Hi Marta, our dealers keep being asked for a self-driving outdoor sweeper for parks, campuses and station forecourts, where nobody wants to walk behind a machine all night. I'd like us to build one, about 300 a year. It should clear at least 1.1 m in a pass and do 4,000 m² an hour on open ground, at 5 km/h. It has to run five hours on a charge and average no more than 1,500 W. Make it 25.6 V, to suit the chargers the dealers have. It picks up sand, leaves and drink cans (66 mm across) and holds 60 L, say 25 kg. One person must be able to empty it without lifting the full load. No dust cloud over passers-by.

It works in rain, so IP44. Loaded, it must climb a 15% ramp and hold there. Park gates give us 1.4 m. The dealers' vans and tail lifts allow 1.7 m length, 1.55 m height and 600 kg empty. It has to stop before it touches anyone, and the stop functions need performance level d to ISO 13849-1. A dealer usually has one mechanic, so brushes must change on site with hand tools.

You know our shop: we make sheet-metal frames and assemble. I can't put more than 20,000 euros into any single tool, and two fitters build each machine. Aim for 20,000 euros factory cost, so that a dealer can still earn on it.

## Design

**Five hours, 1,500 W and a park gate**

Five hours at 1,500 W is 7.5 kWh. In lead-acid, at 35 Wh/kg and 70% discharge, that is about 306 kg of battery and a machine over 700 kg. A lithium iron phosphate pack of 25.6 V and 400 Ah holds 10.2 kWh in 95 kg, so I take that and use 73% of it. Loaded, I count 535 kg: 500 kg of machine, 25 kg of litter and 10 kg of spray water. I put two thirds on the rear wheels, so each of the three wheels carries about 1,750 N. For kerbs I size at three times that.

The power limit also shapes the sweeping gear. A suction mouth across the full 1.1 m would need about 1100/450 times the air of a 450 mm one. That is some 1,370 W of fan instead of 560 W, and it breaks the budget. So two side brooms of 480 mm, 780 mm apart, span 1,260 mm and feed a 440 mm roller in the middle. Each broom overlaps the roller by 70 mm.

**Moving litter past the drive**

A roller could throw litter straight into a hopper, but the hopper's mouth would then have to sit low and directly behind it. That is where I want the drive. Air can carry litter over the drive, and the same air holds the dust down. The roller throws into a throat, and a 100 mm hose passes between the two traction motors to a felt bag in the hopper. At an estimated 0.17 m³/s, the 96 mm spigots see 0.17/0.00724 = 23 m/s. The nozzle's front wall ends about 75 mm above the ground behind a slit rubber flap, so a 66 mm can gets in. From the bag the air rises through a pleated filter, which a vibration motor shakes clean, to a radial fan on the clean side. The fan runs on once the hood opens, and its outlet slots come within about 60 mm of the impeller. ISO 13857 asks for 80 mm behind 10 mm slots, but only 20 mm behind 8 mm ones, so I make them 8 mm wide. Two fine jets wet the ground at the brooms' leading edges.

The hopper lies between the rear wheels, which keeps the length down. A through axle at 150 mm height would lift its floor by about 75 mm and cut the bag from 64 L to about 45 L. So each wheel turns on a stub axle, and a twin transaxle ahead of the hopper drives it by chain. The hopper rides on two rails that slope 10° to the rear. Unlatched, it runs 460 mm down them, sinking 80 mm, until it stands on its own wheels and a moulded foot. Nobody lifts it off the machine.

**Three wheels**

Two steered front wheels would stand where the brooms turn. One central wheel, steering 70° each way, fits between them.

On 15% the slope takes 780 N and rolling about 130 N. Each gearbox gives 37 N m, the 15:30 chain doubles it to 74 N m, and at a 150 mm radius both wheels push 2 × 74/0.15 = 987 N. At 3,000 rpm and 34:1 the wheels turn at 88 rpm, which is 5 km/h. The controller's supply is limited to 37 A, about 950 W, so on the full ramp the machine slows to about 3 km/h. One 5 N m brake gives 5 × 34/0.15 = 1,130 N, enough to hold alone.

Turning the front wheel on the spot, even with half the weight on it, takes about 2,600 × 0.8 × 0.021 = 44 N m. The servo gives 25 N m, and the 20:64 gears make that 80 N m before losses. The kingpin runs in two taper roller bearings. Full sideways grip of 1,400 N at the ground bends its 30 mm section to 1,400 × 355/2,650 = 188 MPa, against 335 MPa yield for S355 bar over 40 mm thick.

Nozzle and broom arms share one 20 mm cross shaft, and each has a self-locking 1,500 N actuator. A broom arm of 11 kg at 250 mm asks about 240 N of its actuator, which stands aslant and has a lever of 112 mm. Slotted sleeves let everything ride up over a bump without loading the screws. The brooms also fold 20° inward against a spring when they meet a wall.

**Sheet where we can, moulded skin where we must**

The frame is our own trade: laser-cut plate and sawn tube, welded and powder coated as one. The deck is 5 mm S355 and the side plates are 8 mm. I double the sheet by 8 mm only where the wheels bear. Just above the rear doublers a wheel bends the plate to 1,750 × 76/2,453 = 54 MPa standing, and 163 MPa at three times the load. A wheel that skids sideways sets the thickness: 1,400 N at the ground, 272 mm below the doubler's top, adds 1,400 × 272/2,453 = 155 MPa, which makes 209 MPa. Plates of 6 mm would save 9 kg, but see about 370 MPa, past their yield of 355 MPa. The extra 2 mm lie on the inside, so the chain keeps its room over the transaxle's screw heads.

The skin is large, curved and wet. An injection tool for a hood a metre wide is far beyond 20,000 euros, and laid-up glass fibre takes labour we don't have. At 300 a year I rotomould hood, cowl, tower, fenders, skirts and hopper in polyethylene. That asks for generous radii, even walls of 4 to 5 mm, openings routed afterwards and oversize screw holes, because the plastic grows with heat. Only the panel bezel, lidar plinth and beacon lens are injection moulded. The two grab handles are sand cast.

Suction would bow the hopper's flat front wall off its duct seal, so two steel bars stiffen it. Motors, transaxle, bearings, actuators, sensors and brushes are bought, which also lets dealers get spares.

**Wiring, building and service**

The drivers hang on a steel bulkhead between hood and battery. The rails draw 37 + 36 + 7 = 80 A behind a 90 A fuse, in 35 mm² leads. Cables to the nozzle and brooms come down through the deck, with slack left for the lifts. The hood's loom crosses near the hinge and ends in one plug.

With two fitters, I want work on benches. They weld and coat the frame, then fit the rear drive, steering, nozzle and arms, switch cover, air path and electrics, then the skins, hood, hopper and brooms. The battery slides out to the right once its door, its leads and the right clamp are off. A broom comes off with one screw. The roller brush slides out to the left after three plate screws and a bearing's set screw.

**What holds, and what doesn't**

- Swept width: to be tested. The brooms span 1,260 mm, but they lean 5° forward, so a clean 1.1 m needs their bristles pressed down by about 6 mm. The machine passes a 1.4 m gate with 70 mm to spare on each side, but only at 0.8 m/s or less: at full speed the safety field reaches 750 mm to each side and would see the posts. The slow fields reach 660 mm, so scanner and steering errors must fit into the 40 mm left to each post, and the gate is to be tested.
- Length about 1,535 mm of 1,700 with the brooms raised, height 1,400 mm of 1,550, mass 500 kg of 600: met. The longer hopper may take the length to the full 1,700 mm, so that is to be checked again, and whether its wheels clear the foot of the ramp.
- 4,000 m² an hour: 1.1 m × 5,000 m/h gives 5,500, which leaves 27% for overlap and turns. To be tested.
- Speed: met on the level, 5 km/h at 3,000 rpm. 15% ramp: holding is met for force, 1,130 N against 780 N. Climbing, at about 3 km/h, isn't shown: 987 N is only 8% over the 910 N needed, my rolling drag is a guess and the chain's loss isn't counted. The motors can briefly give twice their rated torque; how long they bear it must be worked out, or stronger ones chosen. Grip on wet ground is to be tested.
- 1,500 W and five hours: I estimate 1,040 W for fan and brushes, 260 W for travel and 120 W for electronics, 1,420 W in all. To be tested.
- Voltage: met, 25.6 V. Whether the dealers' chargers have the right plug and a lithium charging curve, and keep to the 70 A I count for the charging leads, must be asked of them.
- 60 L: the bag holds 64 L brim-full, but its inlet starts about halfway up, so the useful fill is to be tested. I expect a miss, as 60 L spread level buries the inlet: hopper and bag must grow into the 165 mm of length left, less what the rear scanners take. Even with all of it, 60 L stands about 37 mm up the 96 mm inlet, so the test stays open.
- Cans: met by clearance, 66 mm under a 75 mm edge and through 96 mm spigots; whether the air lifts them, and sand and leaves, is to be tested.
- Emptying without lifting the full load: missed if the full bag is lifted out, which takes all 25 kg. It has to be emptied in portions through its zipped top, so it needs two lift-out liners of about 12.5 kg each. Whether they fill evenly and let the air through to the felt is to be tested. The latch alone keeps the hopper on its rails, so a second catch must hold it if the latch opens.
- Dust: to be tested, with the squeeze of the hopper seals.
- IP44: controllers, sensors, transaxle, lift actuators and the fan, roller, broom and steering motors are bought at IP54 or better, but the switchgear, spray pump, filter shaker, lamps, stop buttons, key switch and safety edge carry no rating. The battery terminals have only rubber boots behind cowl vents 16 mm high, so the first digit is missed there. The terminals need a closed cover, and the unrated units IP44 versions or a box. Rain is to be tested.
- Stopping before contact: ahead, at 5 km/h down a wet 15%, I expect 0.76 m/s² after 0.15 s, so 1.48 m inside a 1.8 m field. To be tested. In reverse it is missed: no safety field looks back, and I only hold the speed to 0.3 m/s. In turns it is missed too: every field begins at the bumper, yet at full lock, with the outer wheel at 0.3 m/s, the brooms swing sideways at 0.3 × 825/713 = 0.35 m/s toward anyone beside them. A safety scanner at each rear corner must cover the rear, and the sides in turns; their places are to be worked out together with the longer hopper, which slides out between them. Along edges the bristles reach 630 mm to each side, so I set the slow fields to 660 mm, which still clears a gate's posts at 700 mm. Whether those 30 mm cover the scanner's own error is to be tested. Walls keep an unswept strip.
- Performance level d: the safety controller and scanner are rated for it; the whole chain, down to torque-off and brakes, must be calculated to ISO 13849-1 for each stop function, then validated.
- Self-driving: sensors and computer are drawn, but the driving software still has to be written or bought, and tested.
- Brush changes: met for the brooms, with hand tools. The roller needs only hand tools too, but its upper plate screw sits behind the side plate's lower edge, so the reach is to be tested.
- Tool limit and factory cost: not costed. Rotomoulding, our own sheet work and bought drives serve them. The two fitters' hours per machine aren't counted yet either, and belong in the costing.

Two more weak spots are mine. The grip of the kingpin bearings' outer rings needs a trial. So does a rear wheel that skids sideways, though by my sum the side plate holds it alone. My sums for plate and kingpin compare with yield only: fatigue at the doubler's weld and at the notch by the pin's lower bearing has to be worked out before release.

Next, since the model below has none of these changes:

1. Rear scanners, hopper catch, terminal cover and IP44 versions of the unrated units. They hold up the release.
2. Liners and longer hopper, once the rear scanners have their places and before the hopper's mould is ordered.
3. Costing, with all of it in.

design.py (build123d, millimetres) builds the pieces and their assembly, and ends with product, the parts list, where each made piece names the folder of its shop programs. Its other words: bodies: what moves as one, the first standing still; joins: how the copies of a body hold; joints: a tree, each at 0 in the pose drawn; stops: copies that meet at the end of a range; loops: pins that close a linkage; couples: gears, screws, belts and cables; followers: pushed along until they touch; rolls: how it runs on the floor; springs: their two ends; order: each copy with the way it comes from, and how far; show: about six seconds of the product at work; along: threaded on before the wire is fixed; slings: cloth or cord fast to two bodies; carries: the load of its use; yearly: how many are made in a year; spec: the ratings, loads, sizes and flows of such a product; drives: what moves each axis; tools: tool points with their payload; harnesses: wires and cables with their ends, holds and runs, cut to length; tolerances: datums, sizes and fits that matter, by piece. Part 1 of 7:

FILE: design.py
"""Autonomous outdoor suction sweeper. +y is forward, +x the machine's right, y = 0 the foot of the hood's rear face."""
import contextlib
import functools
import math

from build123d import *


CUT, KEEP = Mode.SUBTRACT, Mode.INTERSECT
SIDES = (-1, 1)  # left, right
UP, DOWN, AHEAD, BACK, LEFT, RIGHT = (0, 0, 1), (0, 0, -1), (0, 1, 0), (0, -1, 0), (-1, 0, 0), (1, 0, 0)
CLEAR = {3: 3.4, 4: 4.5, 5: 5.5, 6: 6.6, 8: 9, 10: 11}  # clearance holes, ISO 273
PITCH = {3: 0.5, 4: 0.7, 5: 0.8, 6: 1, 8: 1.25, 10: 1.5}
WASHERS = {6: (6.4, 18, 1.6), 8: (8.4, 24, 2), 10: (10.5, 30, 2.5)}  # ISO 7093


# ---------------------------------------------------------------- features
# Sketches lie across an axis and use the other two coordinates: X (y, z), Y (x, z), Z (x, y).

def across(axis, at):
    return {"X": Plane.YZ.offset(at), "Y": Plane.XZ.offset(-at), "Z": Plane.XY.offset(at)}[axis]


def polar(r, angle, centre=(0, 0)):
    return centre[0] + r * math.cos(math.radians(angle)), centre[1] + r * math.sin(math.radians(angle))


def bolt_circle(d, count, start=45, centre=(0, 0)):
    return [polar(d / 2, start + 360 * k / count, centre) for k in range(count)]


def grid(us, vs):
    return [(u, v) for u in us for v in vs]


def both(*points):
    """The points and their mirror images, in order round an outline."""
    return [*points, *[(-p[0], *p[1:]) for p in points[::-1]]]


def shape(*corners):
    """A face through corners (u, v) or (u, v, radius)."""
    points, turns = [Vector(c[:2]) for c in corners], []
    for k, (p, corner) in enumerate(zip(points, corners)):
        r = corner[2] if len(corner) > 2 else 0
        a, b = (points[k - 1] - p).normalized(), (points[(k + 1) % len(points)] - p).normalized()
        half = math.radians(a.get_angle(b)) / 2
        turns.append([p + a * (r / math.tan(half)), p + (a + b).normalized() * (r / math.sin(half) - r), p + b * (r / math.tan(half))] if r > 0 else [p])
    edges = []
    for turn, following in zip(turns, turns[1:] + turns[:1]):
        if len(turn) == 3:
            edges.append(Edge.make_three_point_arc(*turn))
        if (following[0] - turn[-1]).length > 1e-6:
            edges.append(Edge.make_line(turn[-1], following[0]))
    return Face(Wire(edges))


def rect(u0, u1, v0, v1, r=0):
    return shape((u0, v0, r), (u1, v0, r), (u1, v1, r), (u0, v1, r))


def disc(d, centre=(0, 0)):
    return Face(Wire.make_circle(d / 2, Plane((*centre, 0))))


def folded(t, r, *points):
    """The section of a bent sheet: one face runs through the points, the metal lies t to its left; r is the inner radius."""
    ps = [Vector(p[:2]) for p in points]
    ways = [(b - a).normalized() for a, b in zip(ps, ps[1:])]
    near, far = [], []
    for point, p, a, b in zip(points, ps, ways[:1] + ways, ways + ways[-1:]):
        inner, turn = point[2] if len(point) > 2 else r, a.cross(b).Z
        q = p + Vector(-(a + b).Y, (a + b).X) * (t / (1 + a.dot(b)))
        bent = abs(turn) > 1e-9
        near.append((p.X, p.Y, bent * (inner + t * (turn > 0))))
        far.append((q.X, q.Y, bent * (inner + t * (turn < 0))))
    return shape(*near, *far[::-1])


def slab(axis, a, b, face, mode=Mode.ADD):
    """Extrudes a sketch from a to b along an axis."""
    extrude(across(axis, min(a, b)) * face, abs(b - a), dir={"X": RIGHT, "Y": AHEAD, "Z": UP}[axis], mode=mode)


def block(x0, x1, y0, y1, z0, z1, r=0, mode=Mode.ADD):
    slab("Z", z0, z1, rect(x0, x1, y0, y1, r), mode)


def boss(axis, a, b, d, centres=((0, 0),), mode=Mode.ADD):
    with Locations(across(axis, (a + b) / 2)), Locations(*centres):
        Cylinder(d / 2, abs(b - a), mode=mode)


def holes(axis, a, b, d, centres=((0, 0),)):
    boss(axis, a, b, d, centres, CUT)


def pierce(places, d, reach=9):
    """Holes square to a shell, one at each place."""
    with Locations(*places):
        Cylinder(d / 2, 2 * reach, mode=CUT)


def sockets(d, *places):
    """Sockets that stand out of a unit; each place is the middle of a mouth."""
    with Locations(*places):
        Cylinder(d / 2, 10, align=(Align.CENTER, Align.CENTER, Align.MAX))


def turned(*profile, mode=Mode.ADD):
    """Revolves corners (diameter, z) or (diameter, z, radius) about z."""
    revolve(Plane.XZ * shape(*[(p[0] / 2, *p[1:]) for p in profile]), Axis.Z, mode=mode)


def hexagon(z0, z1, flats, mode=Mode.ADD):
    slab("Z", z0, z1, shape(*bolt_circle(flats / math.cos(math.pi / 6), 6, 0)), mode)


def box_tube(axis, a, b, u0, u1, v0, v1, wall):
    slab(axis, a, b, rect(u0, u1, v0, v1, 2 * wall))
    slab(axis, a, b, rect(u0 + wall, u1 - wall, v0 + wall, v1 - wall, wall), CUT)


def drawn_in(corners, shifts, wall=0):
    """A clockwise outline with each side moved inward by its shift, and its radii as they are inside a wall."""
    ps = [Vector(c[:2]) for c in corners]
    ways = [(b - a).normalized() for a, b in zip(ps, ps[1:] + ps[:1])]
    moved = []
    for k, (p, corner) in enumerate(zip(ps, corners)):
        turn = ways[k - 1].cross(ways[k]).Z
        q = p + (ways[k - 1] * shifts[k] - ways[k] * shifts[k - 1]) / turn
        moved.append((q.X, q.Y, corner[2] + math.copysign(1, turn) * wall))
    return shape(*moved)


def hull(axis, corners, stations, edge, wall, crown=None):
    """A moulded body: one outline lofted through stations (place, inward shift of each side), its creases rounded. With a wall: the room inside."""
    rows = [(at, list(s) if isinstance(s, tuple) else [s] * len(corners)) for at, s in stations]
    slopes = [[(v - u) / (b - a) for u, v in zip(s, t)] for (a, s), (b, t) in zip(rows, rows[1:])]
    sections = []
    for k, (at, shifts) in enumerate(rows):
        pairs = list(zip(slopes[max(k - 1, 0)], slopes[min(k, len(slopes) - 1)]))
        creeps = [(math.hypot(1, m) - math.hypot(1, n)) / (n - m) for m, n in pairs if abs(n - m) > 1e-6]
        step = wall * (sum(creeps) / len(creeps) if creeps else 1 if k == 0 else -1)
        tighter = [(u, v, max(r - min(shifts[i - 1], shifts[i]), min(r, 60))) for i, (u, v, r) in enumerate(corners)]
        shifts = [s + sum(m * step / math.hypot(1, m) + wall for m in pair) / sum(1 / math.hypot(1, m) for m in pair) for s, pair in zip(shifts, pairs)]
        sections.append(across(axis, at + step) * drawn_in(tighter, shifts, wall))
    with BuildPart() as body:
        for k, (a, b) in enumerate(zip(sections, sections[1:])):
            if crown and 2 * k == len(sections) - 2:
                loft([a, across(axis, 0) * drawn_in(corners, [wall - c for c in crown], wall), b])
            else:
                loft([a, b], ruled=True)
        for section in [sections[0], sections[-1], *sections[1:-1]]:
            place = getattr(section.center(), axis)
            fillet([e for e in body.edges() if all(abs(getattr(e @ u, axis) - place) < 0.01 for u in (0, 0.5, 1))], edge - wall)
    return body.part


def sharp_edges(part):
    normals = {}
    for face in part.faces():
        for edge in face.edges():
            normals.setdefault(edge, []).append(face.normal_at(edge @ 0.5))
    return [edge for edge, sides in normals.items() if sides[0].dot(sides[-1]) < 0.97]


def at(x, y, z, way=UP, x_way=None):
    """A place whose z points the given way."""
    return Plane((x, y, z), x_dir=x_way or (AHEAD if abs(Vector(way).X) > 0.9 else RIGHT), z_dir=way).location


def spot(place, x=0, y=0, z=0):
    return [round(v, 2) for v in (place * Pos(x, y, z)).position]


def heading(place, way=UP):
    return [round(v, 4) for v in (place * Pos(*way)).position - place.position]


def over(place, points, z=0):
    return [place * Pos(x, y, z) for x, y in points]


INSERT_D, INSERT_L, PLUG_D = 12, 14, 16


def bossed(shell, places, wall):
    """A moulded body with a blind boss for an insert at each place: the wall closes round a pin of the mould."""
    cover = 1.05 * wall  # the hot pin gathers a thicker wall
    with BuildPart() as pin:
        turned((0, 1), (INSERT_D + 2 * cover, 1), (INSERT_D + 2 * cover, -INSERT_L - cover, cover + 0.5), (0, -INSERT_L - cover))
    with BuildPart() as body:
        add(shell)
        add([place * pin.part for place in places], mode=CUT)
    return body.part


def blended(shell, bulge, wall):
    """A moulded body with a bulge on one of its faces."""
    room = bulge.bounding_box()
    with BuildPart() as body:
        add([shell, bulge])
        fillet([e for e in sharp_edges(body.part) if all(a - 1 < v < b + 1 for a, v, b in zip(room.min, e @ 0.5, room.max))], 2 + wall)
    return body.part


FLIP = Rot(180, 0, 0)
HOME = Location()

# ---------------------------------------------------------------- skeleton
WHEEL_D, WHEEL_W = 300, 60
AXLE_Z, REAR_Y, WHEELBASE = WHEEL_D / 2, 420, 800
STEER_Y, STEER_RANGE = REAR_Y + WHEELBASE, 70
DECK_Z, DECK_T = 431, 5  # top face of the deck
UNDER = DECK_Z - DECK_T
PLATE_X, PLATE_T = 342, 8  # inner face of the frame's side plates
PLATE_OUT = PLATE_X + PLATE_T
PIVOT_Y, PIVOT_Z = 1010, 200  # one shaft carries the nozzle and both broom arms
ROLLER_Y, ROLLER_D, ROLLER_L = 850, 90, 440
BROOM_X, BROOM_ARM, BROOM_D, BROOM_LEAN = 390, 250, 480, 5
HINGE, HOOD_SWING = (662, 1070), 50  # y, z of the hood's hinge


# ---------------------------------------------------------------- hood and cowl: one skin, parted ahead of the crest
WALL = 5
SKIN = [(-16, 360, 140), (48, 852, 220), (200, 1040, 200), (575, 1102, 140), (903, 878, 80), (903, 360, 40)]  # side view at the crease; the skin is cut off at the sill
CREASE_X, FLANK_X, SILL_Z = 388, 488, 485
CHAMFERS = (66, 84, 135, 62, 22, 150)  # rear, shoulder, top, front slope, front, foot
CROWN = (3, 5, 16, 8, 0, 0)
HOOD_END, COWL_START, RIM_R = 660, 666, 12
ARCH_X, ARCH_Z, ARCH_R, ARCH_Y, ARCH_LIP = 278, 862, 60, 95, 7
DENTS, DENT_Y = ((30, 122), (188, 312)), 368  # x from and to, front wall
DENT = [(-215, -67, 30), (-215, 60, 30), (50, 60, 30), (-8, -15, 22), (-118, -29, 260)]  # side view from the top of the front wall: the floor follows the roof, and runs out in the shoulder
SILL_GAP, HAUNCH = 3, [(30, SILL_Z, 40), (150, 552, 130), (470, SILL_Z, 400)]  # y, z of the sill where the fenders sweep up into the flanks
HOOD_RIM_X = 437  # the rim that is left when the floor is routed out
HINGE_X, LUG_X, LUG_T = 327, 340, 8  # inner faces of the hood's arms and of the frame's lugs
HOOD_STUB = (500, 870)  # y, z of the tubes that carry the hood
HOOD_BOLTS, HOOD_BOSS_H = grid((460, 540), (840, 900)), 16  # y, z of the bosses inside the flanks
PAD_NOTCH = [(x, HOOD_STUB[1] + z, 8) for x, z in ((HOOD_RIM_X, -50), (FLANK_X - WALL + 0.5, -50), (FLANK_X - WALL + 0.5, 50), (HOOD_RIM_X, 50))]  # lets the pads in
DOOR_X, DOOR_GAP, STRAP_Z = 359, 4, 630  # the cowl's right end comes off, and the battery slides out there
DOOR_BOLTS, GUTTER_BOLTS = [(418, 560), (418, 860)], both((200, 1005))  # x, z
COWL_SIDE_BOLTS = both(*DOOR_BOLTS)
COWL_BOLTS = COWL_SIDE_BOLTS + GUTTER_BOLTS
COWL_VENTS = [rect(*sorted((s * 170, s * 330)), z, z + 16, 8) for s in SIDES for z in range(660, 800, 30)]  # air for the battery
DOOR_STRAP_AT = [at(DOOR_X + s * 18, SKIN[-1][0], STRAP_Z, AHEAD) for s in SIDES]


@functools.cache
def skin(wall):
    return hull("X", SKIN, [(-FLANK_X, CHAMFERS), (-CREASE_X, 0), (CREASE_X, 0), (FLANK_X, CHAMFERS)], 16, wall, CROWN)


def on_skin(point, way, wall=0):
    """The place where a line through the point meets the skin, with z pointing out of it."""
    hit, normal = min(skin(wall).find_intersection_points(Axis(point, way)), key=lambda h: (h[0] - Vector(point)).length)
    return Plane(hit, x_dir=Vector(RIGHT) - normal * normal.X, z_dir=normal).location


STOPS_AT = [on_skin((s * 358, 250, 1050), UP) for s in SIDES]
SONARS_AT = [on_skin((s * 322, 0, 546), AHEAD) for s in SIDES]
STRIPS_AT = [on_skin((s * 433, 60, 746), AHEAD) * Rot(0, 0, s * 3) for s in SIDES]
STRIP_L, STRIP_W = 184, 28
FLUTE_AT, FLUTE_DEPTH, FLUTE_R = on_skin((-304, 130, 955), (0, -4, 3)), 2, (80, 700)  # a shallow flute on the left shoulder; its radii across and along
FLANK_PLUG_AT = at(-FLANK_X, 275, 615, LEFT)
PANEL_AT = on_skin((207, 146, 970), (0, -4, 3))
PANEL_W, PANEL_H, PANEL_RISE = 236, 132, 13
PANEL_PORTS = {"display": (0, 30), "key": (-70, -30), "keypad": (45, -30), "link": (80, 30)}
GRABS_AT = [at(x, 138, 947, (0, -0.73, 0.68)) * Rot(0, lean, 0) for x, lean in ((22, 0), (358, 1.75))]  # square to the hood's crown
GRAB_SPAN, GRAB_RISE, GRAB_BAR, GRAB_DROP, GRAB_R = 180, 90, 28, 42, 8
GRAB_THREAD, GRAB_DRAFT = 12, 1.5
GRAB_FEET = [[on_skin(spot(g, 0, y), heading(g)) for y in (-GRAB_SPAN / 2, GRAB_SPAN / 2 - 18)] for g in GRABS_AT]
PANEL_BOLTS = both((108, -8))
PANEL_FEET = [on_skin(spot(PANEL_AT, *bolt), heading(PANEL_AT)) for bolt in PANEL_BOLTS]
HINGE_SLOTS = [rect(*sorted((s * (HINGE_X - 3), s * (LUG_X + LUG_T + 3))), 975, 1095, 8) for s in SIDES]

# Routed openings: (place on the face that the cutter meets first, outline, depth).
HOOD_CUTS = [
    (at(0, 0, SILL_Z, DOWN, LEFT), shape(*both((HOOD_RIM_X, 680, 8), (HOOD_RIM_X, 125, 20), (305, 45, 12), (305, 106, 8), (ARCH_X - ARCH_LIP, 106, 8), (ARCH_X - ARCH_LIP, 80, 8))), 70),
    (at(0, ARCH_Y - 6, 0, BACK), shape(*both((ARCH_X - ARCH_LIP, SILL_Z - 15, 8), (ARCH_X - ARCH_LIP, ARCH_Z - ARCH_LIP, ARCH_R - ARCH_LIP))), 14),
    (at(0, HOOD_END, 0, AHEAD, LEFT), shape(*both((HOOD_RIM_X, SILL_Z - 15, 8), *PAD_NOTCH, (HOOD_RIM_X, 945, 30), (370, 1018, 20))), 12),
    *[(at(0, HOOD_END, 0, AHEAD, LEFT), slot, 38) for slot in HINGE_SLOTS]]
DOORWAY = shape((COWL_START - 16, SILL_Z - 15, 8), (890, SILL_Z - 15, 8), (890, 868, 20), (720, 985, 20), (COWL_START - 16, 985, 8))
COWL_CUTS = [
    (at(0, 0, SILL_Z, DOWN, LEFT), rect(-400, 400, COWL_START - 20, 890, 12), 12),
    (at(0, 0, SILL_Z, DOWN, LEFT), rect(390, 444, COWL_START + 6, COWL_START + 22, 8), 9),  # the sill passes the bulkhead
    (at(0, COWL_START, 0, BACK), shape(*both((400, SILL_Z - 15, 8), (400, 985, 40))), 9),
    *[(at(0, COWL_START, 0, BACK), slot, 36) for slot in HINGE_SLOTS],
    *[(at(0, SKIN[-1][0], 0, AHEAD, LEFT), vent, 7) for vent in COWL_VENTS],
    (at(DOOR_X - DOOR_GAP / 2, 0, 0, RIGHT), DOORWAY, 9),
    (at(DOOR_X - DOOR_GAP / 2, 0, 0, RIGHT), rect(COWL_START - 16, COWL_START + 36, 970, 1070, 8), 16)]  # opens the hinge's slot to the seam
DOOR_CUTS = [(at(DOOR_X + DOOR_GAP / 2, 0, 0, LEFT, BACK), outline.mirror(Plane.YZ), depth) for outline, depth in (
    (rect(COWL_START - 8, COWL_START + 14, SILL_Z - 9, 985, 8), 39), (rect(COWL_START - 8, 890, SILL_Z - 9, SILL_Z + 13, 8), 39), (DOORWAY, 9))]


def rout(cuts):
    for place, outline, depth in cuts:
        extrude(place * outline, depth, dir=Plane(place).z_dir * -1, mode=CUT)


HOOD_CUTS += [(p * Pos(0, 0, 3), rect(-STRIP_W / 2, STRIP_W / 2, -STRIP_L / 2, STRIP_L / 2, STRIP_W / 2), 22) for p in STRIPS_AT]


def hood_arch(wall):
    with BuildPart() as arch:
        slab("Y", -60, ARCH_Y + wall, rect(-ARCH_X - wall, ARCH_X + wall, 300, ARCH_Z + wall, ARCH_R + wall))
        fillet(arch.edges().group_by(Axis.Y)[-1], 6 + wall)
    return arch.part


@functools.cache
def hood_body(wall):
    dents = []
    for x0, x1 in DENTS:
        scoop = hull("X", DENT, [((x0 - x1) / 2, 0), ((x1 - x0) / 2, 0)], 14, -wall)
        dents += [Pos(on_skin((s * (x0 + x1) / 2, DENT_Y, 1070), UP).position) * Rot(0, s * (x0 + x1) / 160, 0) * scoop for s in SIDES]
    with BuildPart() as flute:
        revolve(Rot(0, 0, -97) * (Plane.XZ * (Pos(FLUTE_R[1] - FLUTE_R[0], 0) * Rot(0, 0, 180) * disc(2 * (FLUTE_R[0] + wall)))), Axis.Z, 14)
    with BuildPart() as body:
        add(skin(wall))
        slab("X", -600, 600, drawn_in([(-100, SILL_Z, 0), (-100, 1200, 0), (HOOD_END, 1200, 0), (HOOD_END, SILL_Z, 0), *HAUNCH[::-1]], [wall] * 7, wall), KEEP)
        add(hood_arch(wall), mode=CUT)
        fillet(sharp_edges(body.part), RIM_R - wall)
        add(dents, mode=CUT)
        fillet(sharp_edges(body.part), 8 - wall)
        with Locations(FLUTE_AT * at(0, 0, FLUTE_R[1] - FLUTE_DEPTH, RIGHT)):
            add(flute.part, mode=CUT)
    return body.part


def make_hood():
    with BuildPart() as hood:
        add(hood_body(0))
        add(hood_body(WALL), mode=CUT)
        rout(HOOD_CUTS)
        pierce(STOPS_AT, 22.5)  # 22 mm push-button holes, IEC 60947-5-1
        pierce(SONARS_AT, 18.5)
        pierce([FLANK_PLUG_AT], 14)
        pierce([PANEL_AT * Pos(*port) for port in PANEL_PORTS.values()], 25, 14)
        pierce(PANEL_FEET, CLEAR[5])
        pierce(GRAB_FEET[0] + GRAB_FEET[1], CLEAR[6])
    return hood.part


@functools.cache
def cowl_body(wall, x0=-600, x1=DOOR_X - DOOR_GAP / 2):
    with BuildPart() as body:
        add(skin(wall))
        block(x0 + wall, x1 - wall, COWL_START + wall, 1000, SILL_Z + wall, 1200, mode=KEEP)
        fillet(sharp_edges(body.part), 2.3 if wall else 6.5)
    return body.part


def door_body(wall):
    return cowl_body(wall, DOOR_X + DOOR_GAP / 2, 600)


def cowl_shell(moulding, cuts):
    with BuildPart() as shell:
        add(moulding(0))
        add(moulding(WALL), mode=CUT)
        rout(cuts)
        holes("Y", COWL_START, COWL_START + WALL, CLEAR[8], COWL_BOLTS)  # oversize, for the plastic to grow
        pierce(DOOR_STRAP_AT, PLUG_D, WALL + 1)
    return shell.part


def make_cowl():
    return cowl_shell(cowl_body, COWL_CUTS)


def make_battery_door():
    return cowl_shell(door_body, DOOR_CUTS)


def make_door_strap():
    with BuildPart() as strap:
        slab("Y", SKIN[-1][0], SKIN[-1][0] + 3, rect(DOOR_X - 30, DOOR_X + 30, STRAP_Z - 12, STRAP_Z + 12, 6))
        pierce(DOOR_STRAP_AT, CLEAR[8])
    return strap.part


THIN = 4  # wall of the smaller mouldings


def grab_bridge():
    """A cast bridge, drafted both ways from its middle."""
    out, inner = (GRAB_SPAN + GRAB_BAR) / 2, (GRAB_SPAN - GRAB_BAR) / 2
    outline = shape((-out - 4, -30), (-out - GRAB_DROP + 12, GRAB_RISE, 24), (out - GRAB_DROP, GRAB_RISE, 26), (out + 10, -30),
                    (inner - 4, -30), (inner - GRAB_DROP + 10, GRAB_RISE - GRAB_BAR, 12), (-inner - GRAB_DROP + 18, GRAB_RISE - GRAB_BAR, 12), (-inner + 20, -30))
    with BuildPart() as bridge:
        extrude(Plane.YZ * outline, GRAB_BAR / 2, both=True, taper=GRAB_DRAFT)
        fillet([e for e in bridge.edges() if abs(e.center().X) > GRAB_BAR / 2 - 0.1 and e.center().Z > -29], GRAB_R)
    return bridge.part


def grab_soles(k):
    """The milled faces by which a handle lies on the hood's shoulder."""
    feet = [GRABS_AT[k].inverse() * foot for foot in GRAB_FEET[k]]
    return [at(*spot(foot, z=abs(heading(foot)[0]) * GRAB_BAR / 2), (0, *heading(foot)[1:])) for foot in feet]


def grab_handle(k):
    with BuildPart() as bore:
        turned((0, 1), (6, 1), (6, -GRAB_THREAD), (5, -GRAB_THREAD), (5, -GRAB_THREAD - 4), (0, -GRAB_THREAD - 5.5))
    with BuildPart() as handle:
        add(grab_bridge())
        split(bisect_by=across("Z", GRAB_RISE - 0.3), keep=Keep.BOTTOM)  # gate and parting ridge are milled off
        with Locations(*grab_soles(k)):
            Box(60, 110, 60, align=(Align.CENTER, Align.CENTER, Align.MAX), mode=CUT)
        add([GRABS_AT[k].inverse() * foot * FLIP * bore.part for foot in GRAB_FEET[k]], mode=CUT)
    return handle.part


def make_inner_grab_handle():
    return grab_handle(0)


def make_outer_grab_handle():
    return grab_handle(1)


DISPLAY, KEYPAD, BEZEL_T, DRAFT = (-108, 108, 3, 56), (-34, 98, -52, -14), 2.5, 1.5


def bezel_body(wall):
    with BuildPart() as frame:
        extrude(across("Z", PANEL_RISE - wall) * rect(wall - PANEL_W / 2, PANEL_W / 2 - wall, wall - PANEL_H / 2, PANEL_H / 2 - wall, 20 - wall), 28, dir=DOWN, taper=-DRAFT)
        fillet(frame.edges().group_by(Axis.Z)[-1], 4 - wall)
        for x0, x1, y0, y1 in (DISPLAY, KEYPAD):
            room = 0.4 + wall
            extrude(across("Z", PANEL_RISE - 8 - wall) * rect(x0 - room, x1 + room, y0 - room, y1 + room, 12 + wall), 14, dir=UP, taper=-DRAFT, mode=CUT)
    return frame.part


def make_panel_bezel():
    with BuildPart() as bezel:
        add(bezel_body(0))
        add(bezel_body(BEZEL_T), mode=CUT)
        with Locations(across("Z", PANEL_RISE - BEZEL_T)), Locations(*PANEL_BOLTS):
            Cone(4.4, 4.8, 14, align=(Align.CENTER, Align.CENTER, Align.MAX))
        holes("Z", -15, PANEL_RISE - 1.5, 3.8, PANEL_BOLTS)
        holes("Z", -15, PANEL_RISE, 22.5, PANEL_PORTS.values())
        add(PANEL_AT.inverse() * skin(0), mode=CUT)
    return bezel.part


# ---------------------------------------------------------------- fenders, with a lobe over each corner scanner
FENDER = [(298, 24, 18), (298, 104, 18), (398, 104, 30), (398, 690, 50), (385, 740, 50), (385, 1120, 18), (470, 1120, 45), (492, 760, 900), (492, 190, 300), (508, -68, 53), (376, 24, 70)]
FENDER_TOP = SILL_Z - SILL_GAP
FENDER_SIDE = [(-80, DECK_Z - 20, 0), (-80, 440, 0), (20, 467, 110), *[(y, z - SILL_GAP, r) for y, z, r in HAUNCH[1:]], (1200, FENDER_TOP, 0), (1200, DECK_Z - 20, 0)]
FENDER_BOLTS = [(422, y) for y in (180, 480, 790, 1020)]
BUFFER = (450, 540)  # the shut hood rests here
DRAIN, DRAIN_D, DRAIN_BORE = (426, 615), 16, 11  # the gutter's hose goes down through the fender, and ends between chain and skirt
SCANNER = (453, 36)
SCANNERS_AT = [at(s * SCANNER[0], SCANNER[1], DECK_Z, DOWN, (-s, 1, 0)) for s in SIDES]
SCANNER_BOLTS = bolt_circle(56, 2, 90)
FENDER_INSERTS = [[at(s * x, y, DECK_Z, DOWN) for x, y in FENDER_BOLTS] + over(scanner, SCANNER_BOLTS) for s, scanner in zip(SIDES, SCANNERS_AT)]


@functools.cache
def fender_body(wall):
    with BuildPart() as body:
        add(hull("Z", FENDER, [(DECK_Z, 0), (600, 0)], 7, wall))
        slab("X", 0, 600, drawn_in(FENDER_SIDE, [wall] * len(FENDER_SIDE), wall), KEEP)
        fillet(sharp_edges(body.part), 15 - wall)
    return bossed(body.part, FENDER_INSERTS[1], wall)


@functools.cache
def make_right_fender():
    with BuildPart() as fender:
        add(fender_body(0))
        add(fender_body(THIN), mode=CUT)
        holes("Z", DECK_Z, DECK_Z + THIN, 9, [(450, 640)])  # vent and drain
        holes("Z", FENDER_TOP - THIN - 1, FENDER_TOP, 9, [BUFFER])
        holes("Z", DECK_Z, FENDER_TOP, DRAIN_D, [DRAIN])
    return fender.part


def mirrored(part):
    with BuildPart() as other:
        add(part)
        mirror(about=Plane.YZ, mode=Mode.REPLACE)
    return other.part


def make_left_fender():
    return mirrored(make_right_fender())


# ---------------------------------------------------------------- side skirts
SKIRT_IN, SKIRT_Y, SKIRT_Z, SKIRT_TOP = PLATE_OUT + 2, 90, 92, UNDER - 1
SKIRT = [(SKIRT_Y, 320, 120), (SKIRT_Y, 560, 60), (1085, 560, 60), (1085, 380, 120), (925, SKIRT_Z, 70), (200, SKIRT_Z, 70)]  # side view; it is cut off under the deck
SKIRT_FLANK, SKIRT_R = Plane((483, SKIRT_Y, SKIRT_TOP), z_dir=(1, 0.03, -0.02)), 46  # it draws in to the front and downward, and rolls under all round
SKIRT_X = 462  # the flank, at the brakes' release lever
SKIRT_POSTS = {"Rear skirt post": (461, [(240, 370), (530, 370)]), "Front skirt post": (446, [(930, 370), (850, 215)])}  # x of the screws' dimples, and their y, z
LOW_SONARS_AT = [at(s * 381, SKIRT_Y, 372, BACK) for s in SIDES]
WHEEL_ARCH = [(-176, -90, 8), (-112, 116, 115), (96, 116, 110), (205, -90, 8)]  # from the axle
SKIRT_CUTS = [
    (at(480, REAR_Y, AXLE_Z, RIGHT), shape(*WHEEL_ARCH), 64),
    (at(0, 0, SKIRT_Z, DOWN, LEFT), rect(SKIRT_IN - 15, 418, 232, 895, 8).mirror(Plane.YZ), 12),
    (at(0, 0, SKIRT_TOP), shape((SKIRT_IN - 15, SKIRT_Y + 14, 8), (440, SKIRT_Y + 14, 20), (440, 1040, 30), (410, 1070, 30), (SKIRT_IN - 15, 1070, 8)), 12),
    (at(0, 0, SKIRT_TOP), rect(SKIRT_IN - 15, 420, SKIRT_Y - 4, SKIRT_Y + 22, 8), 29),  # lets the corner scanner's plug in
    (at(SKIRT_IN, 0, 0, LEFT, BACK), shape((232, SKIRT_Z - 15, 8), (232, 170, 20), (125, 330, 20), (125, 396, 8), (SKIRT_Y - 15, 396, 8), (SKIRT_Y - 15, SKIRT_TOP + 15, 8),
                                           (1056, SKIRT_TOP + 15, 8), (1056, 388, 90), (880, SKIRT_Z - 15, 8)).mirror(Plane.YZ), 9)]


@functools.cache
def skirt_body(wall):
    with BuildPart() as dimple:
        turned((0, -wall), (30 + 1.2 * wall, -wall, 5 + wall), (64 + 2.3 * wall, 30), (0, 30))
    with BuildPart() as body:
        slab("X", SKIRT_IN + wall, 520, drawn_in(SKIRT, [wall] * len(SKIRT), wall))
        split(bisect_by=SKIRT_FLANK.offset(-wall), keep=Keep.BOTTOM)
        fillet(body.faces().sort_by(Axis.X)[-1].edges(), SKIRT_R - wall)
        split(bisect_by=across("Z", SKIRT_TOP - wall), keep=Keep.BOTTOM)
        add([at(x, y, z, RIGHT) * dimple.part for x, places in SKIRT_POSTS.values() for y, z in places], mode=CUT)
        fillet(sharp_edges(body.part), 7 - wall)
    return body.part


@functools.cache
def skirt_panel():
    with BuildPart() as skirt:
        add(skirt_body(0))
        add(skirt_body(THIN), mode=CUT)
        rout(SKIRT_CUTS)
        for x, places in SKIRT_POSTS.values():
            holes("X", x - THIN, x, CLEAR[8], places)  # oversize, for the plastic to grow
        pierce(LOW_SONARS_AT[1:], 18.5)
    return skirt.part


def release_cuts():
    """The right skirt goes on over the brakes' release lever"""
    r, front = RELEASE_D / 2 + 2, RELEASE_D / 2 + 2 + TAKE_UP
    half = [(-RELEASE_L - 8, 5.5, 4), (-r - 3, 5.5, 0), (-r - 3, r, 4), (front, r, 8)]
    return [(at(SKIRT_X + 2, *RELEASE, RIGHT), shape(*half, *[(y, -z, corner) for y, z, corner in half[::-1]]), 13)]


def make_right_skirt():
    with BuildPart() as skirt:
        add(skirt_panel())
        rout(release_cuts())
    return skirt.part


def make_left_skirt():
    return mirrored(skirt_panel())


# ---------------------------------------------------------------- nose, tower with its neck, and head
FRONT_Y, NOSE_Z, TOWER_Z, HEAD_Z, LIDAR_Z, LIDAR_Y, BEACON_Y = 909, 600, 1153, 1241, 1303, 1225, 1068
NOSE = both((230, 1478, 120), (380, 1210, 150), (380, FRONT_Y, 20))  # plan
NOSE_BOLTS = both((215, 933), (352, 1160), (150, 1452))
NOSE_INSERTS = [at(x, y, DECK_Z, DOWN) for x, y in NOSE_BOLTS]
COLLAR, COLLAR_Z = both((86, 1292, 30), (86, 950, 30)), NOSE_Z + 40  # an upstand on the nose
TOWER_FOOT = NOSE_Z + 12  # the tower hangs from the mast; its foot slides on the upstand
NOSE_CUTS = [(at(0, 0, DECK_Z, DOWN, LEFT), drawn_in(NOSE, [48, 48, 25, 48, 48, 48]), 8), (at(0, 0, COLLAR_Z), drawn_in(COLLAR, [12] * 4, 12), 8)]
LAMPS_AT = [at(s * 120, NOSE[0][1], 480, AHEAD) for s in SIDES]
TOWER = [(FRONT_Y, TOWER_FOOT, 0), (FRONT_Y, 915, 30), (790, 995, 0), (790, 1025, 0), (992, TOWER_Z, 0), (1304, TOWER_Z, 0), (1400, TOWER_FOOT, 0)]  # side view
TOWER_X, TOWER_FACETS = 133, [(3, 98, 50), (4, 64, 54), (5, 82, 150)]  # back, shoulder and front: the side of the outline, the x where its facet starts, and how far it draws in to the flank
TOWER_CUTS = [(at(0, 0, TOWER_FOOT, DOWN, LEFT), drawn_in(COLLAR, [-4] * 4, -4), 8)]
CAMERA, CAMERA_DIP = (1356, 998), 40  # y, z; under a brow it sees the ground from 0.25 m before the bumper to 5 m
CAMERA_AT = at(0, *CAMERA, (0, *polar(1, -CAMERA_DIP)))
BROW = [(1240, 950, 8), (1240, 1098, 8), (*polar(32, 90 - CAMERA_DIP, CAMERA), 10), (*polar(-62, 90 - CAMERA_DIP, CAMERA), 8)]
CAMERA_BOLTS = [(-48, 0), (48, 0)]
LIDAR_POSTS = grid((-46, 46), (LIDAR_Y - 45, LIDAR_Y + 45))
POST_SLEEVE, POST_WASHER_T = (8.4, 14, 17), 5  # the posts clamp these steel sleeves to the mast plate; head and tower lie between two rubber washers round each
MAST_PORT = (0, 1120)  # cable way through mast plate, tower and head
NECK_X, NECK_Z = 57, 1182  # a spine on the tower's back, which carries the head's overhang
NECK = [(690, 1036, 10), (695, 1096, 30), (803, NECK_Z, 12), (978, NECK_Z, 14), (1070, 1132, 10), (940, 865, 14)]
NECK_BOLTS = both((28, 940))  # x, y
HEAD = [(762, NECK_Z, 9), (772, 1224, 12), (990, HEAD_Z, 60), (1305, HEAD_Z, 14), (1330, 1200, 20), (1305, TOWER_Z, 14), (1040, TOWER_Z, 14), (985, NECK_Z, 20)]
HEAD_CUTS = [(at(0, 0, HEAD_Z), rect(-58, 58, 1025, 1285, 10), 8)]


@functools.cache
def nose_body(wall):
    shell = hull("Z", NOSE, [(DECK_Z, 0), (525, 0), (NOSE_Z, (70, 70, 0, 70, 70, 70))], 12, wall)
    return bossed(blended(shell, hull("Z", COLLAR, [(NOSE_Z - 30, 0), (COLLAR_Z, 0)], 8, wall), wall), NOSE_INSERTS, wall)


def make_nose():
    with BuildPart() as nose:
        add(nose_body(0))
        add(nose_body(THIN), mode=CUT)
        rout(NOSE_CUTS)
        pierce(LAMPS_AT, 22.5)
    return nose.part


@functools.cache
def tower_body(wall):
    with BuildPart() as column:
        slab("X", wall - TOWER_X, TOWER_X - wall, drawn_in(TOWER, [wall] * len(TOWER), wall))
        for (k, x, draw), s in grid(TOWER_FACETS, SIDES):
            a, b = (Vector(s * x, *corner[:2]) for corner in TOWER[k:k + 2])
            out = Vector(RIGHT).cross(b - a).normalized()
            split(bisect_by=Plane(a, z_dir=out * (TOWER_X - x) + Vector(s * draw, 0, 0)).offset(-wall), keep=Keep.BOTTOM)
        fillet(sharp_edges(column.part), 12 - wall)
    shell = blended(column.part, hull("X", NECK, [(-NECK_X, 0), (NECK_X, 0)], 8, wall), wall)
    return blended(shell, hull("X", BROW, [(-70, 0), (70, 0)], 7, wall), wall)


def make_tower():
    with BuildPart() as tower:
        add(tower_body(0))
        add(tower_body(THIN), mode=CUT)
        rout(TOWER_CUTS)
        holes("Z", TOWER_Z - THIN, TOWER_Z, POST_SLEEVE[1] + 0.5, LIDAR_POSTS)
        holes("Z", TOWER_Z - THIN, TOWER_Z, 25, [MAST_PORT])
        holes("Z", NECK_Z - THIN, NECK_Z, PLUG_D, NECK_BOLTS)
        pierce([CAMERA_AT], 22.5)
        pierce(over(CAMERA_AT, CAMERA_BOLTS), CLEAR[6])
    return tower.part


def make_tower_seal():
    with BuildPart() as seal:
        slab("Z", NOSE_Z + 2, COLLAR_Z - 8, drawn_in(COLLAR, [-6] * 4, -6))
        slab("Z", NOSE_Z, COLLAR_Z, shape(*COLLAR), CUT)
    return seal.part


@functools.cache
def head_body(wall):
    facets = (16, 9, 9, 22, 22, 3, 3, 3)
    return hull("X", HEAD, [(-100, facets), (-76, 0), (76, 0), (100, facets)], 7, wall)


def make_head():
    with BuildPart() as head:
        add(head_body(0))
        add(head_body(THIN), mode=CUT)
        rout(HEAD_CUTS)
        holes("Z", TOWER_Z, TOWER_Z + THIN, POST_SLEEVE[1] + 0.5, LIDAR_POSTS)
        holes("Z", TOWER_Z, TOWER_Z + THIN, 25, [MAST_PORT])
        holes("Z", NECK_Z, NECK_Z + THIN, CLEAR[8], NECK_BOLTS)
    return head.part


LIDAR_BOLTS = bolt_circle(70, 3, 90)
PLINTH_T, GASKET_T = 3, 4
PLINTH_Z = HEAD_Z + 0.7 * GASKET_T
BEACON_Z = PLINTH_Z + 6
CHEEKS = [(980, PLINTH_Z - 20, 0), (980, BEACON_Z - 12, 0), (1052, 1288, 20), (1126, 1291, 10), (1146, LIDAR_Z, 10), (1310, LIDAR_Z, 0), (1310, PLINTH_Z - 20, 0)]  # side view of the plinth
LENS, LENS_X, LENS_H, LENS_T = [(1006, 0), (1028, 56), (1112, 56), (1115, 0)], (25, 20), 60, 2.5  # y and height of the beacon's wedge; its half width at foot and top


def plinth_body(wall):
    plan = lambda z, x, y0, y1, r, by: across("Z", z) * rect(by - x, x - by, y0 + by, y1 - by, r - by)
    with BuildPart() as plinth:
        loft([plan(PLINTH_Z, 73, 1000, 1297, 22, wall), plan(LIDAR_Z, 62, 1010, 1290, 16, wall)])
        slab("X", -80, 80, drawn_in(CHEEKS, [wall] * len(CHEEKS), wall), KEEP)
        loft([plan(BEACON_Z - wall, 40, 960, 1118, 10, -wall), plan(LIDAR_Z, 52, 956, 1124, 14, -wall)], mode=CUT)  # the beacon's well drains to the rear
    return plinth.part


def make_lidar_plinth():
    with BuildPart() as plinth:
        add(plinth_body(0))
        add(plinth_body(PLINTH_T), mode=CUT)
        holes("Z", HEAD_Z, LIDAR_Z, CLEAR[8], LIDAR_POSTS)
        holes("Z", HEAD_Z, LIDAR_Z, CLEAR[6], [(x, LIDAR_Y + y) for x, y in LIDAR_BOLTS])
        holes("Z", HEAD_Z, LIDAR_Z, 22.5, [(0, BEACON_Y), (0, LIDAR_Y)])
    return plinth.part


def lens_body(wall):
    foot, top = LENS_X
    with BuildPart() as lens:
        slab("X", -foot, foot, drawn_in([(y, BEACON_Z + z, 0) for y, z in LENS], [wall, wall, wall, 0]))
        slab("Y", LENS[0][0], LENS[-1][0], shape(*both((foot - wall, BEACON_Z), (top - wall, BEACON_Z + LENS_H))), KEEP)
        fillet([e for e in lens.edges() if e.center().Z > BEACON_Z + 1], 6 - wall)
    return lens.part


def make_beacon_lens():
    with BuildPart() as lens:
        add(lens_body(0))
        add(lens_body(LENS_T), mode=CUT)
    return lens.part


def make_plinth_gasket():
    """Keeps rain out of the head"""
    with BuildPart() as gasket:
        block(-74, 74, 998, 1298, HEAD_Z, HEAD_Z + GASKET_T, 23)
        block(-62, 62, 1012, 1287, HEAD_Z, LIDAR_Z, 12, CUT)
    return gasket.part


# ---------------------------------------------------------------- rear: spray tank, hopper and its handle
COVER_Y = 110  # rear face of the switch cover, seen in the arch
TANK = [(22, 452, 20), (-4, 500, 60), (12, 654, 25), (66, 724, 20), (COVER_Y, 726, 12), (COVER_Y, 450, 12)]
TANK_BOLTS = grid((-170, 170), (474, 698))  # x, z
TANK_INSERTS = [at(x, COVER_Y, z, AHEAD) for x, z in TANK_BOLTS]
TANK_OUTLET = (110, 468)  # x, z
FILLER_AT = Pos(-18, *TANK[2][:2]) * Rot(math.degrees(math.atan2(TANK[3][1] - TANK[2][1], TANK[3][0] - TANK[2][0])), 0, 0) * Pos(0, 60, 0)
HOPPER_X, HOPPER_Y, HOPPER_END, HOPPER_FLOOR, HOPPER_Z = 330, 75, 608, 110, UNDER - 33
CASTOR, CASTOR_D = (135, 105), 50  # y, z of the hopper's wheels
HOPPER_DROP = CASTOR[1] - CASTOR_D / 2  # it runs down its rails until it stands on its wheels and a moulded foot
RAIL_Z, RAIL_SLOPE, RAIL_L, RAIL_T, GROOVE_X = 345, 10, 466, 6, 305  # the rails' top at the hopper's front
HOPPER_TRAVEL = int(HOPPER_DROP / math.sin(math.radians(RAIL_SLOPE)))
HOPPER = [(190, HOPPER_FLOOR, 20), (HOPPER_Y, 190, 20), (HOPPER_Y, HOPPER_Z, 10), (HOPPER_END, HOPPER_Z, 10), (HOPPER_END, HOPPER_DROP, 16), (548, HOPPER_DROP, 16), (523, HOPPER_FLOOR, 12)]
RAIL_AT = Pos(0, HOPPER_END, RAIL_Z) * Rot(RAIL_SLOPE, 0, 0)
GROOVE = [(-RAIL_L - 12, -14, 5), (-RAIL_L - 12, 0, 5), (-55, 0, 40), (25, 16, 5), (25, -32, 5), (-55, -20, 40)]  # along a rail; its mouth flares
DUCT_D, DUCT_Z, INLET_Y = 100, 300, 558
HOPPER_CUTS = [(at(0, 0, HOPPER_Z), rect(-305, 305, 124, 586, 8), 8), (at(0, HOPPER_END, DUCT_Z, AHEAD), disc(DUCT_D), 8)]
HANDLE_D, HANDLE_R, HANDLE_Y = 22, 50, HOPPER_Y - 3 - 11
HANDLE = both((305, 205), (305, 365), (250, 450), (250, 752))  # x, z of the tube's corners
HANDLE_BOLTS = grid((-305, 305), (230, 305))


@functools.cache
def tank_body(wall):
    facets = (10, 12, 12, 6, 0, 6)
    return bossed(hull("X", TANK, [(-222, facets), (-204, 0), (204, 0), (222, facets)], 8, wall), TANK_INSERTS, wall)


def make_spray_tank():
    with BuildPart() as tank:
        add(tank_body(0))
        add(tank_body(THIN), mode=CUT)
        holes("Y", COVER_Y - THIN, COVER_Y, 9, [TANK_OUTLET])
        pierce([FILLER_AT], 22)
    return tank.part


@functools.cache
def hopper_body(wall):
    with BuildPart() as grooves:
        for s in SIDES:
            slab("X", s * (GROOVE_X - wall), s * (HOPPER_X + 10), drawn_in(GROOVE, [-wall] * 6, -wall))
        fillet([e for e in grooves.edges() if abs(e.center().X) < GROOVE_X + 1], 2 + 0.8 * wall)
    with BuildPart() as bead:
        turned((0, 196 + wall), (40 - 2 * wall, 196 + wall, 18 - wall), (40 - 2 * wall, 290 - wall, 18 - wall), (0, 290 - wall))
    with BuildPart() as body:
        add(hull("X", HOPPER, [(-HOPPER_X, 0), (HOPPER_X, 0)], 8, wall))
        add(RAIL_AT * grooves.part, mode=CUT)
        fillet(sharp_edges(body.part), 2.6 if wall else 6.5)
        add(Pos(0, HOPPER_Y + 16) * Rot(0, 0, 90) * bead.part)  # a rib under the latch
    return body.part


LATCH_BOLTS = grid((-35, 35), (312, 366))  # x, z
STIFFENER_L, STIFFENER_W, STIFFENER_T, STIFFENER_X, STIFFENER_Z = 632, 15, 12, (-308, 308), (230, 374)  # flat bars below and above the inlet, and their screws
STIFFENER_BOLTS, STIFFENER_HOLE = grid(STIFFENER_X, STIFFENER_Z), 8.5  # wide holes, so that the wall can grow with heat


def make_hopper():
    with BuildPart() as hopper:
        add(hopper_body(0))
        add(hopper_body(WALL), mode=CUT)
        rout(HOPPER_CUTS)
        holes("Y", HOPPER_Y, HOPPER_Y + WALL, CLEAR[6], HANDLE_BOLTS + LATCH_BOLTS)
        holes("Y", HOPPER_END - WALL, HOPPER_END, STIFFENER_HOLE, STIFFENER_BOLTS)
    return hopper.part


def make_hopper_stiffener():
    """Holds the hopper's front wall on the duct seal against the fan's suction"""
    with BuildPart() as bar:
        slab("X", -STIFFENER_L / 2, STIFFENER_L / 2, rect(-STIFFENER_W / 2, STIFFENER_W / 2, -STIFFENER_T / 2, STIFFENER_T / 2))
        holes("Y", -STIFFENER_W / 2, STIFFENER_W / 2, 6, [(x, 0) for x in STIFFENER_X])
    return bar.part


def make_latch_backing():
    """Spreads the latch's pull over the hopper's wall"""
    with BuildPart() as plate:
        slab("Y", HOPPER_Y + WALL, HOPPER_Y + WALL + 6, rect(-55, 55, 296, 380, 6))
        holes("Y", HOPPER_Y, HOPPER_Y + 20, 6, LATCH_BOLTS)
    return plate.part


def make_hopper_inlet():
    """Reaches into the bag, whose collar grips it behind a bead"""
    tip = HOPPER_END - WALL - INLET_Y
    with BuildPart() as inlet:
        turned((DUCT_D - 4, -WALL), (DUCT_D, -WALL), (DUCT_D, 0), (DUCT_D + 16, 0), (DUCT_D + 16, 6), (DUCT_D, 6), (DUCT_D, tip - 10), (DUCT_D + 6, tip - 7, 1), (DUCT_D - 1, tip), (DUCT_D - 4, tip))
    return inlet.part


def make_hopper_handle():
    with BuildPart() as handle:
        with BuildLine() as path:
            FilletPolyline(*[(x, HANDLE_Y, z) for x, z in HANDLE], radius=HANDLE_R)
        with BuildSketch(Plane((HANDLE[0][0], HANDLE_Y, HANDLE[0][1]))):
            Circle(HANDLE_D / 2)
            Circle(HANDLE_D / 2 - 2, mode=CUT)
        sweep(path=path.wire())
        holes("Y", 0, HOPPER_Y, CLEAR[6], HANDLE_BOLTS)
    return handle.part


@functools.cache
def make_right_castor_bracket():
    with BuildPart() as bracket:
        slab("Z", 85, 325, folded(3, 3, (HOPPER_X, 170), (HOPPER_X, HOPPER_Y), (285, HOPPER_Y)))
        slab("X", 280, 340, shape((60, 325), (102, 325, 10), (102, 225, 40), (160, 104, 14), (128, 84, 14), (88, 195), (88, 210), (60, 210)), KEEP)
        holes("Y", 60, 80, CLEAR[6], HANDLE_BOLTS[2:])
        holes("X", 320, 340, CLEAR[6], [CASTOR])
    return bracket.part


def make_left_castor_bracket():
    return mirrored(make_right_castor_bracket())


def make_handle_plug():
    with BuildPart() as plug:
        turned((0, -12), (HANDLE_D - 6, -12), (HANDLE_D - 3.6, -10), (HANDLE_D - 3.6, 0), (HANDLE_D - 1, 0), (HANDLE_D - 1, 3, 2), (0, 3))
    return plug.part


def make_handle_backing():
    """Spreads the handle's pull over the hopper's wall"""
    with BuildPart() as strip:
        slab("Y", 0, 3, rect(-15, 15, 205, 335, 6))
        holes("Y", 0, 3, CLEAR[6], [(0, z) for _, z in HANDLE_BOLTS[:2]])
    return strip.part


def make_hopper_wheel():
    with BuildPart() as wheel:
        turned((8.2, 0.5), (22, 0.5), (22, 2), (CASTOR_D, 2, 4), (CASTOR_D, 18, 4), (22, 18), (22, 19.5), (8.2, 19.5))
    return wheel.part


BASKET_X, BASKET_Z = 296, (HOPPER_FLOOR + WALL, 378)
BASKET = [(127, BASKET_Z[1]), (127, 166), (200, BASKET_Z[0]), (583, BASKET_Z[0]), (583, BASKET_Z[1])]


def make_bag_basket():
    with BuildPart() as basket:
        slab("X", 6 - BASKET_X, BASKET_X - 6, folded(1.5, 2, *BASKET))
        slab("Y", 208, 573, folded(1.5, 2, (-BASKET_X, 165), (-BASKET_X, BASKET_Z[0]), (BASKET_X, BASKET_Z[0]), (BASKET_X, 165)))
        for x in range(-260, 261, 40):
            slab("Y", 120, 130, rect(x - 12, x + 12, 190, 360, 12), CUT)
            if abs(x) > 90:
                slab("Y", 578, 590, rect(x - 12, x + 12, 140, 360, 12), CUT)
        block(-62, 62, INLET_Y - 6, HOPPER_END, *BASKET_Z, 10, CUT)  # it lifts out past the inlet
    return basket.part

def make_dust_bag():
    """It hangs on the basket's rim by four hooks, and its rubber collar is stretched over the inlet's bead; both are drawn as part of it"""
    half, top, (rear, rim), (front, _) = BASKET_X - 4, 368, BASKET[0], BASKET[-1]
    outline = [(130, 170, 8), (130, top, 8), (580, top, 8), (580, BASKET_Z[0] + 1.5, 8), (204, BASKET_Z[0] + 1.5, 8)]
    with BuildPart() as bag:
        slab("X", -half, half, drawn_in(outline, [0] * 5))
        slab("Z", top, top + 2, folded(6, 30, *both((270, 145), (270, 560))))  # the zip opens the whole top
        for x in (-240, 240):
            slab("X", x - 12, x + 12, folded(2, 4, (300, top), (300, top + 10), (410, top + 10), (410, top)))  # lifting loops
            slab("X", x - 45, x + 45, folded(2, 0.1, (rear - 0.2, rim - 14), (rear - 0.2, rim), (rear + 1.7, rim), (rear + 1.7, top - 24)))
            slab("X", x - 45, x + 45, folded(2, 0.1, (front - 1.7, top - 24), (front - 1.7, rim), (front + 0.2, rim), (front + 0.2, rim - 14)))
        slab("X", 1 - half, half - 1, drawn_in(outline, [1] * 5, 1), CUT)
        boss("Y", INLET_Y + 10, INLET_Y + 30, DUCT_D + 12, [(0, DUCT_Z)])
        holes("Y", INLET_Y, HOPPER_END, DUCT_D - 0.6, [(0, DUCT_Z)])
    return bag.part


LATCH, TRUNNION, BAIL_TOP, LATCH_SWING = (50, 366), (44, 312), (57, 405), 70  # y, z of the lever's pin, of the trunnion and of the bail in its hook: shut, it pulls 1.5 past the pin
BAIL_D, BAIL_X, BAIL_L, BAIL_END, TRUNNION_W = 6, 22, math.dist(TRUNNION, BAIL_TOP), 20, 12
BAIL_AT = at(0, *TRUNNION, (0, BAIL_TOP[0] - TRUNNION[0], BAIL_TOP[1] - TRUNNION[1]))
EAR_X, LATCH_T, LEVER_EDGE, KEEPER_T = 12, 3, 8, 8  # outer faces of the base's ears; the lever's front edge from its pin
LATCH_STOPS = [(LATCH[0] + LEVER_EDGE + 3, 335), polar(14, 90 - LATCH_SWING, polar(LEVER_EDGE + 3, -LATCH_SWING, LATCH))]  # rivets that the lever meets, shut and open
GRIP_Y, GRIP_Z = 26, (168, 272)


def make_latch_base():
    """As the lever opens, the bail rides up its two horns, out of the hook. Shut, the bail clamps the keeper on the bridge between them."""
    wall, horn = HOPPER_Y - LATCH_T, [(*spot(BAIL_AT, 0, BAIL_D / 2 + 0.01, BAIL_L + z)[1:], 3) for z in (-17, 25)]
    with BuildPart() as base:
        slab("Y", wall, HOPPER_Y, rect(-44, 44, 300, 384, 6))
        for s in SIDES:
            slab("X", s * (EAR_X - LATCH_T), s * EAR_X, shape((wall, 304), (56, 316, 6), (41, 358, 9), (41, 376, 8), *horn, (wall, horn[1][1], 3)))
        block(-EAR_X, EAR_X, wall - 12, wall - 2, HOPPER_Z - 6, HOPPER_Z)
        boss("X", -18, 18, 8, [LATCH])
        boss("X", -16, 16, 6, LATCH_STOPS)
        for s in SIDES:
            boss("X", s * (EAR_X + LATCH_T + 0.2), s * 18, 12, [LATCH])
        holes("Y", wall, HOPPER_Y, CLEAR[6], LATCH_BOLTS)
    return base.part


def make_latch_lever():
    """Two cheeks, which close to a stem for the grip."""
    (y, z), inner, outer, front = LATCH, EAR_X + 0.1, EAR_X + 0.1 + LATCH_T, LATCH[0] + LEVER_EDGE
    with BuildPart() as lever:
        slab("X", -outer, outer, shape((y - 11, z + 18, 14), (front, z + 18, 2), (front, 302, 10), (GRIP_Y + 7, 282, 8), (GRIP_Y + 7, GRIP_Z[1]), (GRIP_Y - 7, GRIP_Z[1]), (GRIP_Y - 7, 288, 12), (TRUNNION[0] - 12, 308, 20)))
        slab("Y", 0, HOPPER_Y, shape(*both((outer, z + 20), (outer, 302), (6.5, 282), (6.5, GRIP_Z[1]))), KEEP)
        slab("Y", 0, HOPPER_Y, shape(*both((inner, z + 20), (inner, 303), (4, 284))), CUT)
        boss("Z", GRIP_Z[0] + 14, GRIP_Z[1], 12, [(0, GRIP_Y)])
        holes("X", -outer, outer, 8.1, [LATCH])
        holes("X", -outer, outer, TRUNNION_W - 0.9, [TRUNNION])
    return lever.part


def make_latch_trunnion():
    half = TRUNNION_W / 2
    with BuildPart() as trunnion:
        boss("X", -BAIL_X, BAIL_X, TRUNNION_W - 1)
        for s in SIDES:
            slab("X", s * (EAR_X + LATCH_T + 0.3), s * (BAIL_X + 7), rect(-half, half, -half, half, 1))
        holes("Z", -half, half, CLEAR[BAIL_D], both((BAIL_X, 0)))
    return trunnion.part


def make_latch_bail():
    with BuildPart() as bail:
        with BuildLine(Plane.XZ) as path:
            FilletPolyline(*both((BAIL_X, -BAIL_END), (BAIL_X, BAIL_L)), radius=10)
        with BuildSketch(Plane((BAIL_X, 0, -BAIL_END))):
            Circle(BAIL_D / 2)
        sweep(path=path.line)
    return bail.part


def make_latch_grip():
    low, top = GRIP_Z
    with BuildPart() as grip:
        turned((0, low), (40, low, 6), (40, low + 16, 6), (24, low + 22), (24, top, 3), (12, top), (12, low + 14), (0, low + 14))
    return grip.part


def make_filler_cap():
    with BuildPart() as cap:
        block(-14, 14, -27, 27, 0, 18, 13)
        fillet(cap.edges().group_by(Axis.Z)[-1], 5)
        turned((0, -10), (21, -10), (23.5, -6), (22.6, -5), (22.6, 0), (0, 0))
    return cap.part


def make_tank_outlet():
    with BuildPart() as outlet:
        turned((4, -6), (9, -6), (9, 0), (13, 0), (13, 16), (4, 16))
    return outlet.part


# ---------------------------------------------------------------- welded frame
CHAIN_PITCH, CHAIN_LINKS, SPROCKETS = 12.7, 64, (30, 15)  # 08B-1


def centres(pitch, count, teeth):
    """The distance between two wheels that a closed chain or belt of so many pitches gives."""
    slack = count - sum(teeth) / 2
    return pitch / 4 * (slack + math.sqrt(slack ** 2 - 2 * ((teeth[0] - teeth[1]) / math.pi) ** 2))


DRIVE_Y = REAR_Y + centres(CHAIN_PITCH, CHAIN_LINKS, SPROCKETS)
DRIVE_BOLTS, TAKE_UP = [(DRIVE_Y - 35, AXLE_Z + 42), (DRIVE_Y + 55, AXLE_Z)], 14  # the slots take up 3% of chain wear
DRIVE_SHIM_T, DRIVE_FLANGE_T = 1, 18  # the shims take up the welded frame's tolerance and its coat
DRIVE_X = PLATE_X - DRIVE_SHIM_T  # outer face of the transaxle's flanges
